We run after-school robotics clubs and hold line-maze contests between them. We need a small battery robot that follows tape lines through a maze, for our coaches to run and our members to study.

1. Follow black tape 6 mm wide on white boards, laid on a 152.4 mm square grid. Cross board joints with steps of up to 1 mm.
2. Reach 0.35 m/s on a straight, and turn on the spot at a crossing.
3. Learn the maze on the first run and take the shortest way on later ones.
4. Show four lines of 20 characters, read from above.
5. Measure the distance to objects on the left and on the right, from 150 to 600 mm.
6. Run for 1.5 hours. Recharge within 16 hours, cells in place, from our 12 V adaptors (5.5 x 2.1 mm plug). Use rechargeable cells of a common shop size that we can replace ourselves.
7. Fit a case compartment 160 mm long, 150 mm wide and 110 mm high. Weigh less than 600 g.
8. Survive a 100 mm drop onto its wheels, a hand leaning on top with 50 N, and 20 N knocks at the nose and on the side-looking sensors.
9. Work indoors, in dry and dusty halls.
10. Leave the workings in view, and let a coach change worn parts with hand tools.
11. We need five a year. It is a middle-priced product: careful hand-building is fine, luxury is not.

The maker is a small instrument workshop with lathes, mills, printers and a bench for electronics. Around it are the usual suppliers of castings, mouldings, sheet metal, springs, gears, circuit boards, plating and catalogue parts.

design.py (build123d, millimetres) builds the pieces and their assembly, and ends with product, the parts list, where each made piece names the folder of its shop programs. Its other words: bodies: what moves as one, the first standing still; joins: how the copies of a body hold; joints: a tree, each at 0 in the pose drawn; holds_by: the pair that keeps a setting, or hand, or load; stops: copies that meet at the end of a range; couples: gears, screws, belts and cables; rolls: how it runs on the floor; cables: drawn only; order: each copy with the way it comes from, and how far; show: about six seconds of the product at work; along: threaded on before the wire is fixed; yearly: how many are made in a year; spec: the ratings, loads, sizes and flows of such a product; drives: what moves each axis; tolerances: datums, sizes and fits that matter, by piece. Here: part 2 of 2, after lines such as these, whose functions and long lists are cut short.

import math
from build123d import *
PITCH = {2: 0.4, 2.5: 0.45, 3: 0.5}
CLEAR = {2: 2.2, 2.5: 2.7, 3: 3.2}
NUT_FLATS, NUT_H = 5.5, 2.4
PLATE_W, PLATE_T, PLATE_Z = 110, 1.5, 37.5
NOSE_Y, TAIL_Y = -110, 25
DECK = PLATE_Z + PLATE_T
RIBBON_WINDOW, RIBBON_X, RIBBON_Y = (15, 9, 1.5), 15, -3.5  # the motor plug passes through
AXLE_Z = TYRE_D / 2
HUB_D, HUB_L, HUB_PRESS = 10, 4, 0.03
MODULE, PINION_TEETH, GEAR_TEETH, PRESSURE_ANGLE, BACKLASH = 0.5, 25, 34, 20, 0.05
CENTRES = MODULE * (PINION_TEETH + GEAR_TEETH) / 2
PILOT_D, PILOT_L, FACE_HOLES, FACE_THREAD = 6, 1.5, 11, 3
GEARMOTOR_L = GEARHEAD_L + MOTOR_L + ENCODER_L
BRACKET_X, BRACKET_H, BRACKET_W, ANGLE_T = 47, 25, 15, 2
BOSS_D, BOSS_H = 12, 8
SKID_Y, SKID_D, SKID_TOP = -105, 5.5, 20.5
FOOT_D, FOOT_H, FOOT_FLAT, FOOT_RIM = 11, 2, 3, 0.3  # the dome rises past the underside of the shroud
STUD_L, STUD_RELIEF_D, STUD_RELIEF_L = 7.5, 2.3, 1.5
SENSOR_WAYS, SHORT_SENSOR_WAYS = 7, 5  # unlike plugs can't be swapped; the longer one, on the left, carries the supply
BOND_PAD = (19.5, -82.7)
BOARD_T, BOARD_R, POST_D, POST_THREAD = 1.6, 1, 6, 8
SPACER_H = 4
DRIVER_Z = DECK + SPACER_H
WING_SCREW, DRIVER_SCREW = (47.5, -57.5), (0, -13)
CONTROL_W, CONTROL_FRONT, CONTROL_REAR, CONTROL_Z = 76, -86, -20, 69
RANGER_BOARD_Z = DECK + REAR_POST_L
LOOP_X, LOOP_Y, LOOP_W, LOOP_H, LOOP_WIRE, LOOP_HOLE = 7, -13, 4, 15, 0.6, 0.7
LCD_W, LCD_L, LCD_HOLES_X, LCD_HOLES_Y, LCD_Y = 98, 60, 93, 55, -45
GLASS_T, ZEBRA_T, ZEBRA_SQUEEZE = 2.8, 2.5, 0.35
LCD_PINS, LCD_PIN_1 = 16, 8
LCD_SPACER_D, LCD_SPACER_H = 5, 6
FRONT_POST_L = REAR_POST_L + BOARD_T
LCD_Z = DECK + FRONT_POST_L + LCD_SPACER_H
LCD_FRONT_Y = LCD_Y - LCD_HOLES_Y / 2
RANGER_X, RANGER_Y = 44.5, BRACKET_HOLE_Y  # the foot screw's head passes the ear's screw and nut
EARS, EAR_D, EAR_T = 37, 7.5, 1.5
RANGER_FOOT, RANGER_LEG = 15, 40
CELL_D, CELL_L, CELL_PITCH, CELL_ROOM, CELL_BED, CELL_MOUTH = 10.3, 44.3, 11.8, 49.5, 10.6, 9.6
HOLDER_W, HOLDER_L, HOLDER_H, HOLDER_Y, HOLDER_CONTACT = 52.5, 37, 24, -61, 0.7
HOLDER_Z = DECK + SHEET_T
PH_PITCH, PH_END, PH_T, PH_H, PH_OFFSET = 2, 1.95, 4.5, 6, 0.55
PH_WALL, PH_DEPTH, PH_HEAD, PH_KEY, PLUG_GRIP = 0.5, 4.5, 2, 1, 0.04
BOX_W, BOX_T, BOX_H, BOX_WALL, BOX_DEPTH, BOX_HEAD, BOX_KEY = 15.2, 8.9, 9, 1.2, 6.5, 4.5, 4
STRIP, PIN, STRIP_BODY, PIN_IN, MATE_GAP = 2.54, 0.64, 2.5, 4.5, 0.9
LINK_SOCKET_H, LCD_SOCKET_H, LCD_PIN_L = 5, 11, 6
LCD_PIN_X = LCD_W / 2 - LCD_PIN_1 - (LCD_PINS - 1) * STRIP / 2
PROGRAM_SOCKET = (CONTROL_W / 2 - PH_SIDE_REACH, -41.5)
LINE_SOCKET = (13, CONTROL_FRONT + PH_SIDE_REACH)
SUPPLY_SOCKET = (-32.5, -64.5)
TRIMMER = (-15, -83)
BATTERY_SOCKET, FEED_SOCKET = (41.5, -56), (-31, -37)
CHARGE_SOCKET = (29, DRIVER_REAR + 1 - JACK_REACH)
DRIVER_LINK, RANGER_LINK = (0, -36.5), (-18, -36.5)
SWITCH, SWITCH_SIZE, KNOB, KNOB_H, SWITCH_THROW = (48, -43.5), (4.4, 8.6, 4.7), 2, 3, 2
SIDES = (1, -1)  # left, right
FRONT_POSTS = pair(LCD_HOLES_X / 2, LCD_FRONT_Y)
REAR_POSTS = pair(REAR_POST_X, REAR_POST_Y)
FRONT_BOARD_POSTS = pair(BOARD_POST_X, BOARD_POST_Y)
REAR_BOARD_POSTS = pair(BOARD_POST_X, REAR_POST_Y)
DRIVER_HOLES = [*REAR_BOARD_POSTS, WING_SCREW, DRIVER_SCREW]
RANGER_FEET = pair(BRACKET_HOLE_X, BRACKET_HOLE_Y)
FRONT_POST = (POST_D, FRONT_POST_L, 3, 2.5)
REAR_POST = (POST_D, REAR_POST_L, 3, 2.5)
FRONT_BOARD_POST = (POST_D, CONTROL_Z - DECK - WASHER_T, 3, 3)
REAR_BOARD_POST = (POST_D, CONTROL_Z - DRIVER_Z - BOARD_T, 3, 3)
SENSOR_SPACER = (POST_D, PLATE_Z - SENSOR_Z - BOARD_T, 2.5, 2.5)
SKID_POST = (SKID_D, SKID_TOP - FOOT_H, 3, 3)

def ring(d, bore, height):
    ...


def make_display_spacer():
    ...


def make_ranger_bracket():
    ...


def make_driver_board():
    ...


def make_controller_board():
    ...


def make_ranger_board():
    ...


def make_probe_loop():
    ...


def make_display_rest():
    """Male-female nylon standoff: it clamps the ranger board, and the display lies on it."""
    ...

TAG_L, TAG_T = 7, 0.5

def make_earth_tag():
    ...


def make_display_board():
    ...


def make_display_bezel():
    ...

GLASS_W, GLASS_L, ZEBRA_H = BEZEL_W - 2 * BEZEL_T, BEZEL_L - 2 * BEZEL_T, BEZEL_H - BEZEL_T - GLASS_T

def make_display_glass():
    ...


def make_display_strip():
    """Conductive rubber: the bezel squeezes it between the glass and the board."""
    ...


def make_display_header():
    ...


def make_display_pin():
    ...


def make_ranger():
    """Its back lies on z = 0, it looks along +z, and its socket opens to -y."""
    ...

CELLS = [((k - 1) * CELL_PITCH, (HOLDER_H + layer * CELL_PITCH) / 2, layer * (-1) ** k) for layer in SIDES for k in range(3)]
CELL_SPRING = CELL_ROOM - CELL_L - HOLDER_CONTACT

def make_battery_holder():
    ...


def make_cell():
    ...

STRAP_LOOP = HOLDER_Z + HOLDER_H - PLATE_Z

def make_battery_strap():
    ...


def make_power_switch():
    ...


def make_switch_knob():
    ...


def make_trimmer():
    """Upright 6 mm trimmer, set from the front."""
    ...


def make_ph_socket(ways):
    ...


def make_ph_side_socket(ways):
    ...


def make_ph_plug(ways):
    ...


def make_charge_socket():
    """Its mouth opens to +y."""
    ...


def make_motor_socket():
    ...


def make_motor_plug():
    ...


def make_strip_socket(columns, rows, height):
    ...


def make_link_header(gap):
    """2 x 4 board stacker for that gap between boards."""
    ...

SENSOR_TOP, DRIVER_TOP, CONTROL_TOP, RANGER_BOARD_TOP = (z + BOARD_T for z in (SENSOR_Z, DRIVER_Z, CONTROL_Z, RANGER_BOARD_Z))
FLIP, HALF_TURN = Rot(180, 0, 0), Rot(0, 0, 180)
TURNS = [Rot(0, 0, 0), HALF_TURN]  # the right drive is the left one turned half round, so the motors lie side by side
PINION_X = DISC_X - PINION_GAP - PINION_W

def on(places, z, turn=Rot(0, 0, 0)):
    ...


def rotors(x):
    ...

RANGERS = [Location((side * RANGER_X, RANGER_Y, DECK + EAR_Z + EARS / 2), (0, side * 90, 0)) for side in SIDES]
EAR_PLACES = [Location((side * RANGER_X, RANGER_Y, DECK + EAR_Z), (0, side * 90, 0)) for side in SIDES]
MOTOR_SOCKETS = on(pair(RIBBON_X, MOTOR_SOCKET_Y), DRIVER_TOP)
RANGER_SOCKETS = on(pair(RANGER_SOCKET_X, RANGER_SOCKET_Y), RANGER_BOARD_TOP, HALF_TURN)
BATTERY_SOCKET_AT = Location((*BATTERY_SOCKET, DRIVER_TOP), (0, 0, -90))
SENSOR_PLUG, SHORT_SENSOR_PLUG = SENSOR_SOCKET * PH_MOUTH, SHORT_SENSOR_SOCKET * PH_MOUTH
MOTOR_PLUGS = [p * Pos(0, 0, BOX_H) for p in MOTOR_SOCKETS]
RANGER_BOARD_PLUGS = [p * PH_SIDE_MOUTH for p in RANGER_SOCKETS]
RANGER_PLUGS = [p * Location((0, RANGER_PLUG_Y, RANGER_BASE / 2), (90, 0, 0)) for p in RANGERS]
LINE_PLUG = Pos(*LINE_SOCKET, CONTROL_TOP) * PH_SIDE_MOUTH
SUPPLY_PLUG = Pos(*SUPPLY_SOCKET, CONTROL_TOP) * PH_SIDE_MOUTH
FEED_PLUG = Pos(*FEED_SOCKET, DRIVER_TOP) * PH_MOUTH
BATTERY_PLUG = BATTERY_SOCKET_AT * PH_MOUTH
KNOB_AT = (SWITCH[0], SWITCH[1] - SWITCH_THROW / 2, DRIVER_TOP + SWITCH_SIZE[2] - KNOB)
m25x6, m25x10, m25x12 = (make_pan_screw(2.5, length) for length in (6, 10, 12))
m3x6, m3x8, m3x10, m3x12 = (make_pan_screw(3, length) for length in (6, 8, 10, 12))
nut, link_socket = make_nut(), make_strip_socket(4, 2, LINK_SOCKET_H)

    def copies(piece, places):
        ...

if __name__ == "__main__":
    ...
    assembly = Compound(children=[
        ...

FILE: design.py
        *copies(ring(POST_D, CLEAR[3], SPACER_H), on(DRIVER_HOLES, DECK)),  # Board spacer
        Pos(0, 0, DRIVER_Z) * make_driver_board(),  # Driver board-1
        Pos(*WING_SCREW, DRIVER_TOP) * m3x12,  # Earth screw-1
        Pos(*WING_SCREW, PLATE_Z - TAG_T) * make_earth_tag(),  # Earth tag-1
        Pos(*DRIVER_SCREW, DRIVER_TOP) * m3x10,  # Driver screw-1
        *copies(nut, on([WING_SCREW], PLATE_Z - TAG_T, FLIP) + on([DRIVER_SCREW], PLATE_Z, FLIP)),  # Driver nut
        Pos(*SWITCH, DRIVER_TOP) * make_power_switch(),  # Power switch-1
        Pos(*KNOB_AT) * make_switch_knob(),  # Switch knob-1
        BATTERY_SOCKET_AT * make_ph_socket(2),  # Battery socket-1
        BATTERY_PLUG * make_ph_plug(2),  # Battery plug-1
        Pos(*CHARGE_SOCKET, DRIVER_TOP) * make_charge_socket(),  # Charge socket-1
        Pos(*FEED_SOCKET, DRIVER_TOP) * make_ph_socket(4),  # Feed socket-1
        *copies(make_motor_socket(), MOTOR_SOCKETS),  # Motor socket
        *copies(make_motor_plug(), MOTOR_PLUGS),  # Motor plug
        Pos(*DRIVER_LINK, DRIVER_TOP) * make_link_header(CONTROL_Z - DRIVER_TOP),  # Driver header-1

        Pos(0, HOLDER_Y, HOLDER_Z) * make_battery_holder(),  # Battery holder-1
        *copies(make_cell(), [Location((way * (CELL_SPRING - CELL_ROOM / 2), HOLDER_Y + y, HOLDER_Z + z), (0, way * 90, 0)) for y, z, way in CELLS]),  # Cell
        Pos(0, HOLDER_Y, PLATE_Z + STRAP_LOOP / 2) * make_battery_strap(),  # Battery strap-1

        Pos(0, 0, CONTROL_Z) * make_controller_board(),  # Controller board-1
        *copies(m3x6, on(FRONT_BOARD_POSTS + REAR_BOARD_POSTS, CONTROL_TOP)),  # Controller screw
        *copies(link_socket, on([DRIVER_LINK], CONTROL_Z, FLIP) + on([RANGER_LINK], RANGER_BOARD_Z, FLIP)),  # Link socket
        Pos(*RANGER_LINK, CONTROL_TOP) * make_link_header(RANGER_BOARD_Z - CONTROL_TOP),  # Ranger header-1
        Pos(*LINE_SOCKET, CONTROL_TOP) * make_ph_side_socket(12),  # Line socket-1
        LINE_PLUG * make_ph_plug(12),  # Line plug-1
        Pos(*SUPPLY_SOCKET, CONTROL_TOP) * make_ph_side_socket(4),  # Supply socket-1
        *copies(make_ph_plug(4), [FEED_PLUG, SUPPLY_PLUG]),  # Supply plug
        Location((*PROGRAM_SOCKET, CONTROL_TOP), (0, 0, 90)) * make_ph_side_socket(6),  # Program socket-1
        Pos(*TRIMMER, CONTROL_TOP) * make_trimmer(),  # Contrast trimmer-1
        Pos(LCD_PIN_X, LCD_FRONT_Y, CONTROL_TOP) * make_strip_socket(LCD_PINS, 1, LCD_SOCKET_H),  # Display socket-1

        Pos(0, 0, RANGER_BOARD_Z) * make_ranger_board(),  # Ranger board-1
        Pos(LOOP_X, LOOP_Y, RANGER_BOARD_Z - 1) * make_probe_loop(),  # Probe loop-1
        *copies(make_ph_side_socket(3), RANGER_SOCKETS),  # Ranger socket
        *copies(make_ph_plug(3), RANGER_BOARD_PLUGS + RANGER_PLUGS),  # Ranger plug
        *copies(make_ranger_bracket(), [Pos(side * RANGER_X, RANGER_Y, DECK) * turn for side, turn in zip(SIDES, TURNS[::-1])]),  # Ranger bracket
        *copies(m3x8, on(RANGER_FEET, DECK + ANGLE_T)),  # Bracket screw
        *copies(make_ranger(), RANGERS),  # Infrared ranger
        *copies(m3x6, [p * Pos(0, 0, EAR_T) for p in EAR_PLACES]),  # Ranger screw
        *copies(nut, [p * Pos(0, 0, -ANGLE_T - NUT_H) for p in EAR_PLACES]),  # Ranger nut

        *copies(make_display_rest(), on(REAR_POSTS, RANGER_BOARD_TOP)),  # Display rest
        *copies(make_display_spacer(), on(FRONT_POSTS, DECK + FRONT_POST_L)),  # Display spacer
        Pos(0, LCD_Y, LCD_Z) * make_display_board(),  # Display board-1
        *copies(make_display_strip(), on([(0, LCD_Y + side * (GLASS_L - ZEBRA_T) / 2) for side in SIDES], LCD_Z + BOARD_T)),  # Display strip
        Pos(0, LCD_Y, LCD_Z + BOARD_T + ZEBRA_H) * make_display_glass(),  # Display glass-1
        Pos(0, LCD_Y, LCD_Z + BOARD_T) * make_display_bezel(),  # Display bezel-1
        Pos(LCD_PIN_X, LCD_FRONT_Y, LCD_Z) * make_display_header(),  # Display header-1
        *copies(make_display_pin(), on([(LCD_PIN_X + (k - (LCD_PINS - 1) / 2) * STRIP, LCD_FRONT_Y) for k in range(LCD_PINS)], LCD_Z)),  # Display pin
        *copies(m25x12, on(FRONT_POSTS, LCD_Z + BOARD_T)),  # Display screw
    ])


# ======== Wiring

def lead(d, colour, start, via, end):
    """A wire from one terminal, through the points via, to another. A terminal is (point, the way the wire leaves it)."""
    points = [Vector(start[0]), *map(Vector, via), Vector(end[0])]
    middles = [(b - a).normalized() + (c - b).normalized() for a, b, c in zip(points, points[1:], points[2:])]
    ways = [Vector(start[1]), *middles, -Vector(end[1])]
    return {"d": d, "finish": colour + " plastic",
            "through": [["chassis", [round(v, 2) for v in p], [round(v, 3) for v in w.normalized()]] for p, w in zip(points, ways)]}


def terminals(plug, ways):
    """The wire entries of a PH plug, pin 1 first."""
    return [((plug * Pos((k - (ways - 1) / 2) * PH_PITCH, 0, PH_HEAD - 0.5)).position, Plane(plug).z_dir) for k in range(ways)]


WIRE_D, WIRE_PITCH = 0.8, 1
RED, ORANGE, YELLOW, BROWN, BLACK, GREY = "#8c2014", "#a85a1e", "#a0963c", "#3c2414", "#101010", "#606060"


def sensor_leads():
    """Two bundles of six rise on either side of the skid, pass over the nose and end in the line plug; the emitters' wire crosses behind the skid."""
    starts = [*terminals(SENSOR_PLUG, SENSOR_WAYS), *terminals(SHORT_SENSOR_PLUG, SHORT_SENSOR_WAYS)][::-1]
    colours = [BLACK, BROWN, ORANGE, BLACK, BROWN, YELLOW, ORANGE, BROWN, BLACK, YELLOW, RED, BLACK]
    for k, (start, end, colour) in enumerate(zip(starts, terminals(LINE_PLUG, 12), colours)):
        spread = (k % 6 - 2.5) * WIRE_PITCH
        rise, nose, slope = (-9, -1, 3) if k < 6 else (9, 8, 12)
        via = [(rise + 1.3 * spread, -101.5, 25), (nose + spread - 2.5 * (k < 6), NOSE_Y - 1.5, 33), (nose + spread, NOSE_Y - 2.5, 39),
               (slope + spread, -101, 54), (end[0].X - 0.25 * k, -94.5, 68)]
        yield lead(WIRE_D, colour, start, via, end)


def supply_leads():
    """Over the controller's front corner, then down and back to the driver board."""
    for k, (start, end, colour) in enumerate(zip(terminals(SUPPLY_PLUG, 4), terminals(FEED_PLUG, 4), (BLACK, RED, ORANGE, YELLOW))):
        spread = (k - 1.5) * WIRE_PITCH
        via = [(-32.5 + 1.3 * spread, -83, 76.5), (-31.5 + spread, -90, 70), (-36.5 + spread / 2, -88, 61 + spread), (-39.5, -79, 54 + spread),
               (-37, -58, 54 + spread), (end[0].X - 0.5, -43, 58)]
        yield lead(WIRE_D, colour, start, via, end)


def ranger_leads():
    """Two like leads, pin to pin, as the GP2D12 has them: 1 output (yellow), 2 ground (black), 3 supply (orange)."""
    for side, upper, lower in zip(SIDES, RANGER_BOARD_PLUGS, RANGER_PLUGS):
        for k, (start, end, colour) in enumerate(zip(terminals(upper, 3), terminals(lower, 3), (YELLOW, BLACK, ORANGE))):
            spread = side * (1 - k) * WIRE_PITCH
            via = [(side * (34 + spread), -3.5 - spread, 82), (side * (41 + spread), -7, 76.5), (side * (44 + spread), -16 + spread / 2, 69 + spread)]
            yield lead(WIRE_D, colour, start, via, end)


def motor_ribbons():
    """Each ribbon leaves its encoder past the middle of the robot, and rises through the window on that side."""
    for side, plug in zip(SIDES, MOTOR_PLUGS[::-1]):
        x, y = -side * RIBBON_X, -side * CENTRES
        start = ((side * (BRACKET_X - GEARMOTOR_L), y + side * 4, AXLE_Z), (-side, 0, 0))
        end = (plug.position + Vector(0, BOX_T / 2 - BOX_WALL, BOX_HEAD / 2), (0, 1, 0))
        via = [(x, (y + side * 4 + RIBBON_Y) / 2, AXLE_Z + 4), (x, RIBBON_Y, PLATE_Z), (x, RIBBON_Y, 48)]
        yield lead(1, GREY, start, via, end)


def battery_leads():
    """Each has a slack loop, so that the plug can be taken out past the plate's edge."""
    for layer, end, colour in zip(SIDES, terminals(BATTERY_PLUG, 2), (RED, BLACK)):
        y = HOLDER_Y + CELL_PITCH
        start = ((HOLDER_W / 2, y, HOLDER_Z + (HOLDER_H + layer * CELL_PITCH) / 2), (1, 0, 0))
        via = ([(31.5, -45.5, 57.5), (33.5, -40, 58), (38, -38.5, 60), (40.5, -43, 62), (41, -51, 62)] if layer > 0 else
               [(31.5, -46, 48.5), (33, -40, 52.5), (38, -37, 56), (42.5, -42, 61), (42.5, -52, 63)])
        yield lead(1, colour, start, via, end)


def bond_lead():
    start = ((*BOND_PAD, SENSOR_TOP), (0, 0, 1))
    end = ((WING_SCREW[0], WING_SCREW[1] - TAG_L, PLATE_Z - TAG_T), (0, 0, -1))
    return lead(WIRE_D, BLACK, start, [(BOND_PAD[0] + 0.5, -82.5, 16), (25, -81, 19.8), (34, -73, 20.5), (42, -67.5, 26)], end)


# ======== Product

def made(name, material, finish, *threads):
    return {name: {"folder": name.lower().replace(" ", "_"), "material": material, "finish": finish, **({"threads": list(threads)} if threads else {})}}


def thread(d, start, end, male=False):
    return {"male": male, "d": d, "pitch": PITCH[d], "from": list(start), "to": list(end)}


def post_threads(d, length, foot, top):
    return thread(foot, (0, 0, 0), (0, 0, POST_THREAD)), thread(top, (0, 0, length), (0, 0, length - POST_THREAD))


def bought(name, finish, material, grams, **more):
    return {"bought": name, "finish": finish, "material": material, "grams": grams, **more}


def both(*names):
    return [f"{name}-{k}" for name in names for k in (1, 2)]


def put(names, way=None, travel=None, **more):
    return {"put": [names] if isinstance(names, str) else names, **({"from": list(way), "travel": travel} if way else {}), **more}


ABOVE, BELOW, AHEAD, BEHIND = (0, 0, 1), (0, 0, -1), (0, -1, 0), (0, 1, 0)


def drive_steps(k, side):
    out, inward = (side, 0, 0), (-side, 0, 0)
    first, second = 2 * k - 1, 2 * k
    return [
        {"group": f"bracket {k}", "steps": [put(f"Motor bracket-{k}"), put([f"Clinch nut-{3 * k - n}" for n in (2, 1, 0)], BELOW, 30),
                                            put([f"Bracket dowel-{first}", f"Bracket dowel-{second}"], ABOVE, 10)]},
        {"group": f"wheel {k}", "steps": [put(f"Wheel disc-{k}"), put(f"Wheel gear-{k}", inward, 10), put(f"Tyre-{k}", out, 10)]},
        {"group": f"drive {k}", "steps": [
            put(f"Gear case-{k}"),
            put([f"Bearing outer ring-{first}", f"Bearing inner ring-{first}"], out, 10),
            put([f"Bearing outer ring-{second}", f"Bearing inner ring-{second}"], inward, 10),
            put(f"Axle-{k}", out, 30),
            put(f"Axle shim-{k}", inward, 10),
            put(f"Axle clip-{k}", (0, -side, 0), 30),
            put(f"@bracket {k}", inward, 25),
            put([f"Case screw-{first}", f"Case screw-{second}"], inward, 25),
            put([f"{name}-{k}" for name in ("Gearhead", "Motor", "Encoder", "Gearhead shaft")], inward, 35),
            put([f"Motor screw-{first}", f"Motor screw-{second}"], out, 25),
            put(f"Pinion-{k}", out, 15),
            put(f"Set screw-{k}", Plane(rotors(PINION_X)[k - 1]).x_dir, 15),
            put(f"@wheel {k}", out, 15),
            put(f"Wheel screw-{k}", out, 12)]},
        {"group": f"ranger {k}", "steps": [put(f"Ranger bracket-{k}"), put(f"Infrared ranger-{k}", out, 10),
                                           put(f"Ranger screw-{k}", out, 20), put(f"Ranger nut-{k}", inward, 15)]},
    ]


ALUMINIUM, ANGLE = "aluminium 6061-T6", "aluminium 6063-T6"
ACETAL, BRASS, STAINLESS = "acetal (POM)", "brass C360", "stainless steel 303"
GEARMOTOR = "coreless DC gear motor 1624, 6 V, 0.37 A, with 22:1 spur gearhead and 16-line magnetic encoder"
BEARING = "flanged ball bearing F684ZZ, 4 x 9 x 4"
DISPLAY = "20 x 4 character LCD module 2004A, HD44780, 5 V 3 mA, with pin header"
SLIDE_SWITCH = "slide switch SPDT OS102011MS2Q, 12 V 0.1 A, PCB mount"
WHITE, DARK, OLIVE = "#e6e4dc plastic", "#141414 plastic", "#565020 plastic"
SOLDERED = {
    "Sensor board-1": ["Sensor socket-1", "Short sensor socket-1"],
    "Driver board-1": ["Battery socket-1", "Charge socket-1", "Feed socket-1", *both("Motor socket"), "Driver header-1", "Power switch-1"],
    "Controller board-1": ["Line socket-1", "Supply socket-1", "Program socket-1", "Display socket-1", "Ranger header-1", "Contrast trimmer-1", "Link socket-1"],
    "Ranger board-1": [*both("Ranger socket"), "Probe loop-1", "Link socket-2"],
}
STUDS = ["Skid stud-1", *both("Sensor stud")]
DISPLAY_PINS = [f"Display pin-{k + 1}" for k in range(LCD_PINS)]
PLUGGED = [("Sensor plug-1", "Sensor socket-1"), ("Short sensor plug-1", "Short sensor socket-1"),
           *zip(both("Motor plug", "Ranger plug"), both("Motor socket", "Ranger socket")),
           ("Ranger plug-3", "Infrared ranger-1"), ("Ranger plug-4", "Infrared ranger-2"), ("Battery plug-1", "Battery socket-1"),
           ("Supply plug-1", "Feed socket-1"), ("Supply plug-2", "Supply socket-1"), ("Line plug-1", "Line socket-1"),
           ("Driver header-1", "Link socket-1"), ("Ranger header-1", "Link socket-2"), *[(pin, "Display socket-1") for pin in DISPLAY_PINS]]

LOCKED = [*zip(both("Wheel screw", "Set screw"), both("Axle", "Pinion")), ("Skid stud-1", "Skid post-1"),
          *[(f"{screw}-{n}", f"{part}-{(n + 1) // 2}") for screw, part in (("Motor screw", "Gearhead"), ("Case screw", "Gear case")) for n in (1, 2, 3, 4)]]


def wheel_body(k):
    return [*(f"{name}-{k}" for name in ("Wheel disc", "Tyre", "Wheel gear", "Axle", "Axle shim", "Axle clip", "Wheel screw")),
            f"Bearing inner ring-{2 * k - 1}", f"Bearing inner ring-{2 * k}"]


DRIVES = [(1, 1, "left"), (2, -1, "right")]
GRID = 152.4  # of the course

product = {
    "name": "Line-following maze robot",
    "yearly": 5,  # hand-built, a handful for a club
    "pieces": {
        **made("Chassis plate", ALUMINIUM, "aluminium"),
        **made("Insulating sheet", "PET", DARK),
        **made("Front post", ALUMINIUM, "aluminium", *post_threads(*FRONT_POST)),
        **made("Rear post", ALUMINIUM, "#1c1c1c anodised", *post_threads(*REAR_POST)),
        **made("Front board post", ALUMINIUM, "aluminium", *post_threads(*FRONT_BOARD_POST)),
        **made("Rear board post", ALUMINIUM, "aluminium", *post_threads(*REAR_BOARD_POST)),
        **made("Display spacer", BRASS, "brass"),
        **made("Motor bracket", ANGLE, "aluminium"),
        **made("Ranger bracket", ANGLE, "aluminium"),
        **made("Gear case", ALUMINIUM, "#1c1c1c anodised"),
        **made("Axle", STAINLESS, "stainless steel"),
        **made("Pinion", BRASS, "brass"),
        **made("Wheel gear", BRASS, "brass"),
        **made("Wheel disc", ALUMINIUM, "aluminium"),
        **made("Skid collar", ALUMINIUM, "#c8c8c0 anodised"),
        **made("Skid post", ALUMINIUM, "aluminium", *post_threads(*SKID_POST)),
        **made("Skid foot", ACETAL, WHITE, thread(3, (0, 0, FOOT_H + STUD_RELIEF_L), (0, 0, FOOT_H + STUD_L), male=True)),
        **made("Corner foot", ACETAL, DARK),
        **made("Sensor shroud", ACETAL, DARK),
        **made("Sensor spacer", ACETAL, DARK, *post_threads(*SENSOR_SPACER)),
        **made("Sensor board", "FR4", DARK),
        **made("Driver board", "FR4", OLIVE),
        **made("Controller board", "FR4", OLIVE),
        **made("Ranger board", "FR4", OLIVE),
        **made("Probe loop", "copper", "tin"),

        "Gearhead": bought(GEARMOTOR, "blackened steel", "steel", 20, threads=[thread(2, (0, side * FACE_HOLES / 2, 0), (0, side * FACE_HOLES / 2, -FACE_THREAD)) for side in SIDES]),
        "Motor": bought(GEARMOTOR, "zinc steel", "steel", 21),
        "Encoder": bought(GEARMOTOR, DARK, "PA6", 3),
        "Gearhead shaft": bought(GEARMOTOR, "steel", "steel", 1),
        "Bearing outer ring": bought(BEARING, "steel", "steel", 0.8),
        "Bearing inner ring": bought(BEARING, "steel", "steel", 0.3),
        "Tyre": bought("silicone O-ring 42 x 2.5, stretched on the rim", "#6a2418 rubber", "silicone", 0.9),
        "Display board": bought(DISPLAY, "#12482e plastic", "FR4", 20),
        "Display glass": bought(DISPLAY, "#5a5a40 plastic", "glass", 23),
        "Display strip": bought(DISPLAY, "#b08080 rubber", "silicone", 0.8),
        "Display bezel": bought(DISPLAY, "black paint", "steel", 14),
        "Display header": bought(DISPLAY, DARK, "PBT-GF30", 0.3),
        "Display pin": bought(DISPLAY, "tin", "brass", 0.05),
        "Infrared ranger": bought("Sharp GP2D12 infrared distance sensor, 5 V 33 mA", DARK, "ABS", 3.6),
        "Battery holder": bought("battery holder for 6 AAA cells in series, 7.2 V 0.8 Ah NiMH, with spring contacts and leads", DARK, "PP", 12),
        "Cell": {"bought": "CELL AAA", "finish": "#202020 plastic", "grams": 12},
        "Battery strap": bought("hook-and-loop strap 10 x 200", "black fabric", "fabric", 1),
        "Power switch": bought(SLIDE_SWITCH, "zinc steel", "steel", 0.6),
        "Switch knob": bought(SLIDE_SWITCH, DARK, "PA6", 0.1),
        "Contrast trimmer": bought("upright trimmer 6 mm, 10 kOhm", "#b4b8b4 plastic", "PA6", 0.3),
        "Sensor socket": bought(f"JST PH header, {SENSOR_WAYS}-way, top entry", DARK, "PA6", 0.35),
        "Sensor plug": bought(f"JST PH plug, {SENSOR_WAYS}-way", DARK, "PA6", 0.35),
        "Short sensor socket": bought(f"JST PH header, {SHORT_SENSOR_WAYS}-way, top entry", DARK, "PA6", 0.25),
        "Short sensor plug": bought(f"JST PH plug, {SHORT_SENSOR_WAYS}-way", DARK, "PA6", 0.25),
        "Line socket": bought("JST PH header, 12-way, side entry", WHITE, "PA6", 0.7),
        "Line plug": bought("JST PH plug, 12-way", WHITE, "PA6", 0.6),
        "Feed socket": bought("JST PH header, 4-way, top entry", DARK, "PA6", 0.2),
        "Supply socket": bought("JST PH header, 4-way, side entry", DARK, "PA6", 0.3),
        "Supply plug": bought("JST PH plug, 4-way", DARK, "PA6", 0.2),
        "Battery socket": bought("JST PH header, 2-way, top entry, 2 A", DARK, "PA6", 0.1),
        "Battery plug": bought("JST PH plug, 2-way, 2 A", DARK, "PA6", 0.1),
        "Charge socket": bought("DC jack PJ-102AH, 5.5 x 2.1, PCB mount, for a 12 V adaptor", DARK, "PBT-GF30", 1.3),
        "Program socket": bought("JST PH header, 6-way, side entry", WHITE, "PA6", 0.4),
        "Ranger socket": bought("JST PH header, 3-way, side entry", WHITE, "PA6", 0.2),
        "Ranger plug": bought("JST PH plug, 3-way", WHITE, "PA6", 0.2),
        "Motor socket": bought("box header 2 x 3, 2.54 mm", DARK, "PBT-GF30", 0.8),
        "Motor plug": bought("ribbon plug 2 x 3, 2.54 mm, keyed", DARK, "PBT-GF30", 0.8),
        "Driver header": bought("board-to-board stacking connector 2 x 4, 2.54 mm, 18.5 mm, brass pins", DARK, "brass", 1.1),
        "Ranger header": bought("board-to-board pin connector 2 x 4, 2.54 mm, brass pins", DARK, "brass", 0.4),
        "Link socket": bought("board-to-board socket connector 2 x 4, 2.54 mm, low", DARK, "PBT-GF30", 0.4),
        "Display socket": bought("tall socket strip 1 x 16, 2.54 mm", DARK, "PBT-GF30", 1.9),
        "Display rest": bought("nylon standoff M2.5 x 6, male-female", DARK, "PA6", 0.2, threads=[thread(2.5, (0, 0, 0), (0, 0, -LCD_SPACER_H), male=True)]),
        "Board spacer": bought("nylon spacer 6 x 3.2 x 4", DARK, "PA6", 0.1),
        "Post washer": bought("wide washer 3.2 x 12 x 1", "zinc steel", "steel", 0.8),
        "Earth tag": bought("solder tag M3", "tin", "brass", 0.2),
        "Axle shim": bought("shim washer 4 x 6 x 0.5", "steel", "steel", 0.05),
        "Axle clip": {"bought": "DIN6799 3.2"},
        "Bracket dowel": {"bought": "ISO2338 2x4"},
        "Skid stud": {"bought": "STUD M3x25"},
        "Sensor stud": {"bought": "STUD M2.5x8"},
        "Clinch nut": {"bought": "CLINCH M3"},
        "Set screw": {"bought": "ISO4026 M2x3"},
        **{name: {"bought": "ISO4032 M3"} for name in ("Driver nut", "Ranger nut")},
        **{name: {"bought": "ISO7045 " + size} for size, names in {
            "M2x6": ["Motor screw"], "M2.5x6": ["Case screw", "Wheel screw"], "M2.5x10": ["Shroud screw"], "M2.5x12": ["Display screw"],
            "M3x6": ["Drive screw", "Controller screw", "Ranger screw"], "M3x8": ["Post screw", "Bracket screw"], "M3x10": ["Driver screw"],
            "M3x12": ["Stack screw", "Earth screw", "Corner screw"]}.items() for name in names},
    },
    "bodies": {
        "chassis": ["Chassis plate-1"],
        **{f"{name} wheel": wheel_body(k) for k, side, name in DRIVES},
        **{f"{name} pinion": [f"Pinion-{k}", f"Gearhead shaft-{k}", f"Set screw-{k}"] for k, side, name in DRIVES},
        "knob": ["Switch knob-1"],
    },
    "joins": [
        ["Insulating sheet-1", "Chassis plate-1", "glue"],
        *[[part, pcb, "solder"] for pcb, parts in SOLDERED.items() for part in parts],
        *[[plug, socket, "press"] for plug, socket in PLUGGED],  # held by their sprung contacts and pulled by hand
        *[[f"Cell-{k + 1}", "Battery holder-1", "snap"] for k in range(len(CELLS))],
        *[[screw, part, "glue"] for screw, part in LOCKED],  # low-strength thread locker, undone with the driver
        ["Battery strap-1", "Battery holder-1", "tie"], ["Battery strap-1", "Chassis plate-1", "tie"],
        *[[f"{a}-{n + 1}", f"{b}-{n // each + 1}", "press"] for a, b, each in
          (("Clinch nut", "Motor bracket", 3), ("Bracket dowel", "Motor bracket", 2), ("Bearing outer ring", "Gear case", 2)) for n in range(2 * each)],
        *[[stud, "Chassis plate-1", "press"] for stud in STUDS],
        *[[f"Infrared ranger-{k}", f"Ranger bracket-{k}", "glue"] for k in (1, 2)],  # double-sided film tape along the back, which it also insulates
        *[[f"{a}-{k}", f"{b}-{k}", how] for a, b, how in (("Wheel gear", "Wheel disc", "press"), ("Axle clip", "Axle", "snap")) for k in (1, 2)],
        *[[f"Tyre-{k}", f"Wheel disc-{k}", "snap"] for k in (1, 2)],  # stretched 7 % into the groove, where friction drives it
    ],
    "joints": [
        *[{"name": f"{name} wheel", "type": "hinge", "on": "chassis", "moves": f"{name} wheel", "at": [side * (BRACKET_X + BOSS_H / 2), 0, AXLE_Z], "axis": [1, 0, 0]}
          for k, side, name in DRIVES],
        *[{"name": f"{name} pinion", "type": "hinge", "on": "chassis", "moves": f"{name} pinion", "at": [side * BRACKET_X, -side * CENTRES, AXLE_Z], "axis": [1, 0, 0]}
          for k, side, name in DRIVES],
        {"name": "power", "type": "slide", "on": "chassis", "moves": "knob", "at": KNOB_AT, "axis": [0, 1, 0], "range": [0, SWITCH_THROW],
         "holds_by": ["Switch knob-1", "Power switch-1"]},  # on at 0; the detent is the switch's own
    ],
    "stops": [{"joint": "power", "at": end, "between": ["Switch knob-1", "Power switch-1"]} for end in (0, SWITCH_THROW)],
    "couples": [{"follows": f"{name} pinion", "drive": f"{name} wheel", "ratio": -GEAR_TEETH / PINION_TEETH, "between": [f"Pinion-{k}", f"Wheel gear-{k}"]}
                for k, side, name in DRIVES],
    # 30:1 in all at an efficiency of 0.66: 1.8 mNm lasting, 3.4 mNm stalled while the controller caps the PWM at 6 V, 5,000 rpm into the gearhead
    # The controller ramps the speed at 3 m/s2 at most; the nose would lift at 7. It stops a motor whose encoder stands still for 0.2 s.
    "drives": [{"joint": f"{name} wheel", "by": [f"Motor-{k}", f"Gearhead shaft-{k}"], "rated": 0.036, "peak": 0.067, "speed": 1000} for k, side, name in DRIVES],
    "rolls": {"along": [0, -1, 0], "wheels": [[f"{name} wheel", f"Tyre-{k}"] for k, side, name in DRIVES]},

    # Rails
    #   7.2 V, 1.5 A at most: six NiMH cells > battery leads > driver board J1 > 1.5 A resettable fuse > two P-MOSFETs back to back
    #   the power switch (the stop) carries only their gate current; they also block a reversed battery
    #   12 V, 0.09 A: adaptor > charge socket > 39 ohm > diode > the fuse > cells, which charge in place overnight with the switch off
    #   5 V, 0.2 A: LM1117 on the driver board > supply leads > controller > sensor leads, display socket and ranger link
    # Loads
    #   left and right motor, 0.7 A stalled: TB6612 bridges B and A on the driver board, by the motor ribbons; shorting a bridge brakes
    #   each motor has a resettable fuse of its own (holds 0.35 A, trips at 0.7 A), for a stall that the controller misses
    #   left and right encoder, 5 V 5 mA: by the motor ribbons and the driver link to PD0 to PD3 of the ATmega32
    #   eight floor sensors, 5 V 90 mA: by the sensor leads to ADC0 to ADC7; PB2 switches their emitters
    #     the 7-way sensor plug carries 5 V, 0 V, the emitters' line and the four left sensors; the 5-way one 0 V and the four right sensors
    #   two rangers, 5 V 33 mA: by the ranger leads to the MCP3004 on the ranger board, which reads the battery too
    #   display, 5 V 3 mA: by its header to PC2 to PC7
    #   the bond lead ties the plate to 0 V
    "cables": [*sensor_leads(), *supply_leads(), *ranger_leads(), *motor_ribbons(), *battery_leads(), bond_lead()],
    "order": [
        *[{"group": pcb[:-2].lower(), "steps": [put(pcb), *(put(part, BELOW if part.startswith("Link") else ABOVE, 20) for part in parts if part != "Power switch-1"),
                                                *([put(["Power switch-1", "Switch knob-1"], ABOVE, 20)] if "Power switch-1" in parts else [])]}
          for pcb, parts in SOLDERED.items()],
        *[step for k, side, name in DRIVES for step in drive_steps(k, side)],
        {"group": "sensor block", "steps": [put("Sensor shroud-1"), put("@sensor board", ABOVE, 20), put(["Sensor plug-1", "Short sensor plug-1"], ABOVE, 35)]},
        {"group": "battery", "steps": [put("Battery holder-1"), put(["Cell-1", "Cell-2", "Cell-3"], ABOVE, 15), put(["Cell-4", "Cell-5", "Cell-6"], BELOW, 15)]},
        {"group": "skid", "steps": [put("Skid post-1"), put("Skid foot-1", BELOW, 10)]},
        put("Chassis plate-1"),
        put(STUDS, ABOVE, 30),
        put("Insulating sheet-1", ABOVE, 10),
        put([f"Board spacer-{k}" for k in (1, 2, 3, 4)], ABOVE, 10),
        put("@driver board", ABOVE, 20),
        put(["Earth screw-1", "Driver screw-1"], ABOVE, 40),
        put("Earth tag-1", BELOW, 10),
        put(both("Driver nut"), BELOW, 10),
        put(both("Rear board post"), ABOVE, 30),
        put(both("Stack screw"), BELOW, 20),
        put(both("Post washer"), ABOVE, 40),
        put(both("Front post", "Rear post", "Front board post"), ABOVE, 40),
        put(both("Corner foot"), BELOW, 40),
        put(both("Corner screw"), BELOW, 50),
        put([f"Post screw-{k}" for k in (1, 2, 3, 4)], BELOW, 15),
        put("@drive 1", BELOW, 30),
        put("@drive 2", BELOW, 50),
        put([f"Drive screw-{k}" for k in (1, 2, 3, 4)], ABOVE, 50),
        put("@ranger 1", ABOVE, 50),
        put("@ranger 2", ABOVE, 50),
        put(both("Bracket screw"), ABOVE, 60),
        put(both("Sensor spacer"), BELOW, 20),
        put("@sensor block", BELOW, 40),
        put(both("Shroud screw"), BELOW, 15),
        put("Skid collar-1", BELOW, 40),
        put("@skid", BELOW, 25),
        put([*both("Motor plug"), "Supply plug-1"], ABOVE, 45),
        put("@controller board", ABOVE, 30),
        put([f"Controller screw-{k}" for k in (1, 2, 3, 4)], ABOVE, 30),
        put("Supply plug-2", path=[[0, -5.5, 0], [0, 0, 25]]),
        put("@ranger board", ABOVE, 20),
        put(both("Display rest"), ABOVE, 20),
        put(both("Ranger plug"), BEHIND, 40),
        put("Ranger plug-3", path=[[0, -6, 0], [25, 0, 0]]),
        put("Ranger plug-4", path=[[0, -6, 0], [-25, 0, 0]]),
        put(both("Display spacer"), ABOVE, 15),
        put([*(f"Display {part}-1" for part in ("board", "glass", "bezel", "header")), *both("Display strip"), *DISPLAY_PINS], ABOVE, 20),
        put(both("Display screw"), ABOVE, 25),
        put("@battery", AHEAD, 70),  # it stays in for charging; worn-out cells leave this way, with the line plug pulled
        put("Battery strap-1", in_place="threaded"),
        put("Battery plug-1", path=[[0, 0, 6], [18, 0, 0]]),
        put("Line plug-1", AHEAD, 30),
    ],
    "show": [
        {"move": {"roll": 2 * GRID}, "seconds": 2},
        {"move": {"roll": GRID}, "seconds": 1.3},
        {"move": {"roll": 3 * GRID}, "seconds": 2},
        {"move": {"power": SWITCH_THROW}, "seconds": 0.5},
    ],
    # The press fit alone drives the wheel: the hub's band keeps it tight in the gear's H7 bore
    "tolerances": {"Wheel disc": {"features": [{"at": [(HUB_D + HUB_PRESS) / 2, 0, -HUB_L / 2], "size": "js7", "ra": 0.8}]}},
    "spec": {"grams": 450,
             "volts": 7.2, "watts": 3, "run_hours": 1.5,
             "loads": [{"on": "Display bezel-1", "newtons": 50, "way": [0, 0, -1]},  # a hand leans on it
                       {"on": "Skid post-1", "newtons": 20, "way": [0, 1, 0], "at": [0, SKID_Y, FOOT_H]},  # knocks
                       {"on": "Sensor shroud-1", "newtons": 20, "way": [0, 1, 0]},
                       *[{"on": f"Infrared ranger-{k}", "newtons": 20, "way": [way, 0, 0], "at": [side * RANGER_X, RANGER_Y, DECK + RANGER_LEG]}
                         for k, side, name in DRIVES for way in SIDES],  # a finger, either way
                       *[{"on": f"Wheel disc-{k}", "newtons": 130, "way": [0, 0, 1]} for k in (1, 2)]]},  # a drop of 100 mm
}
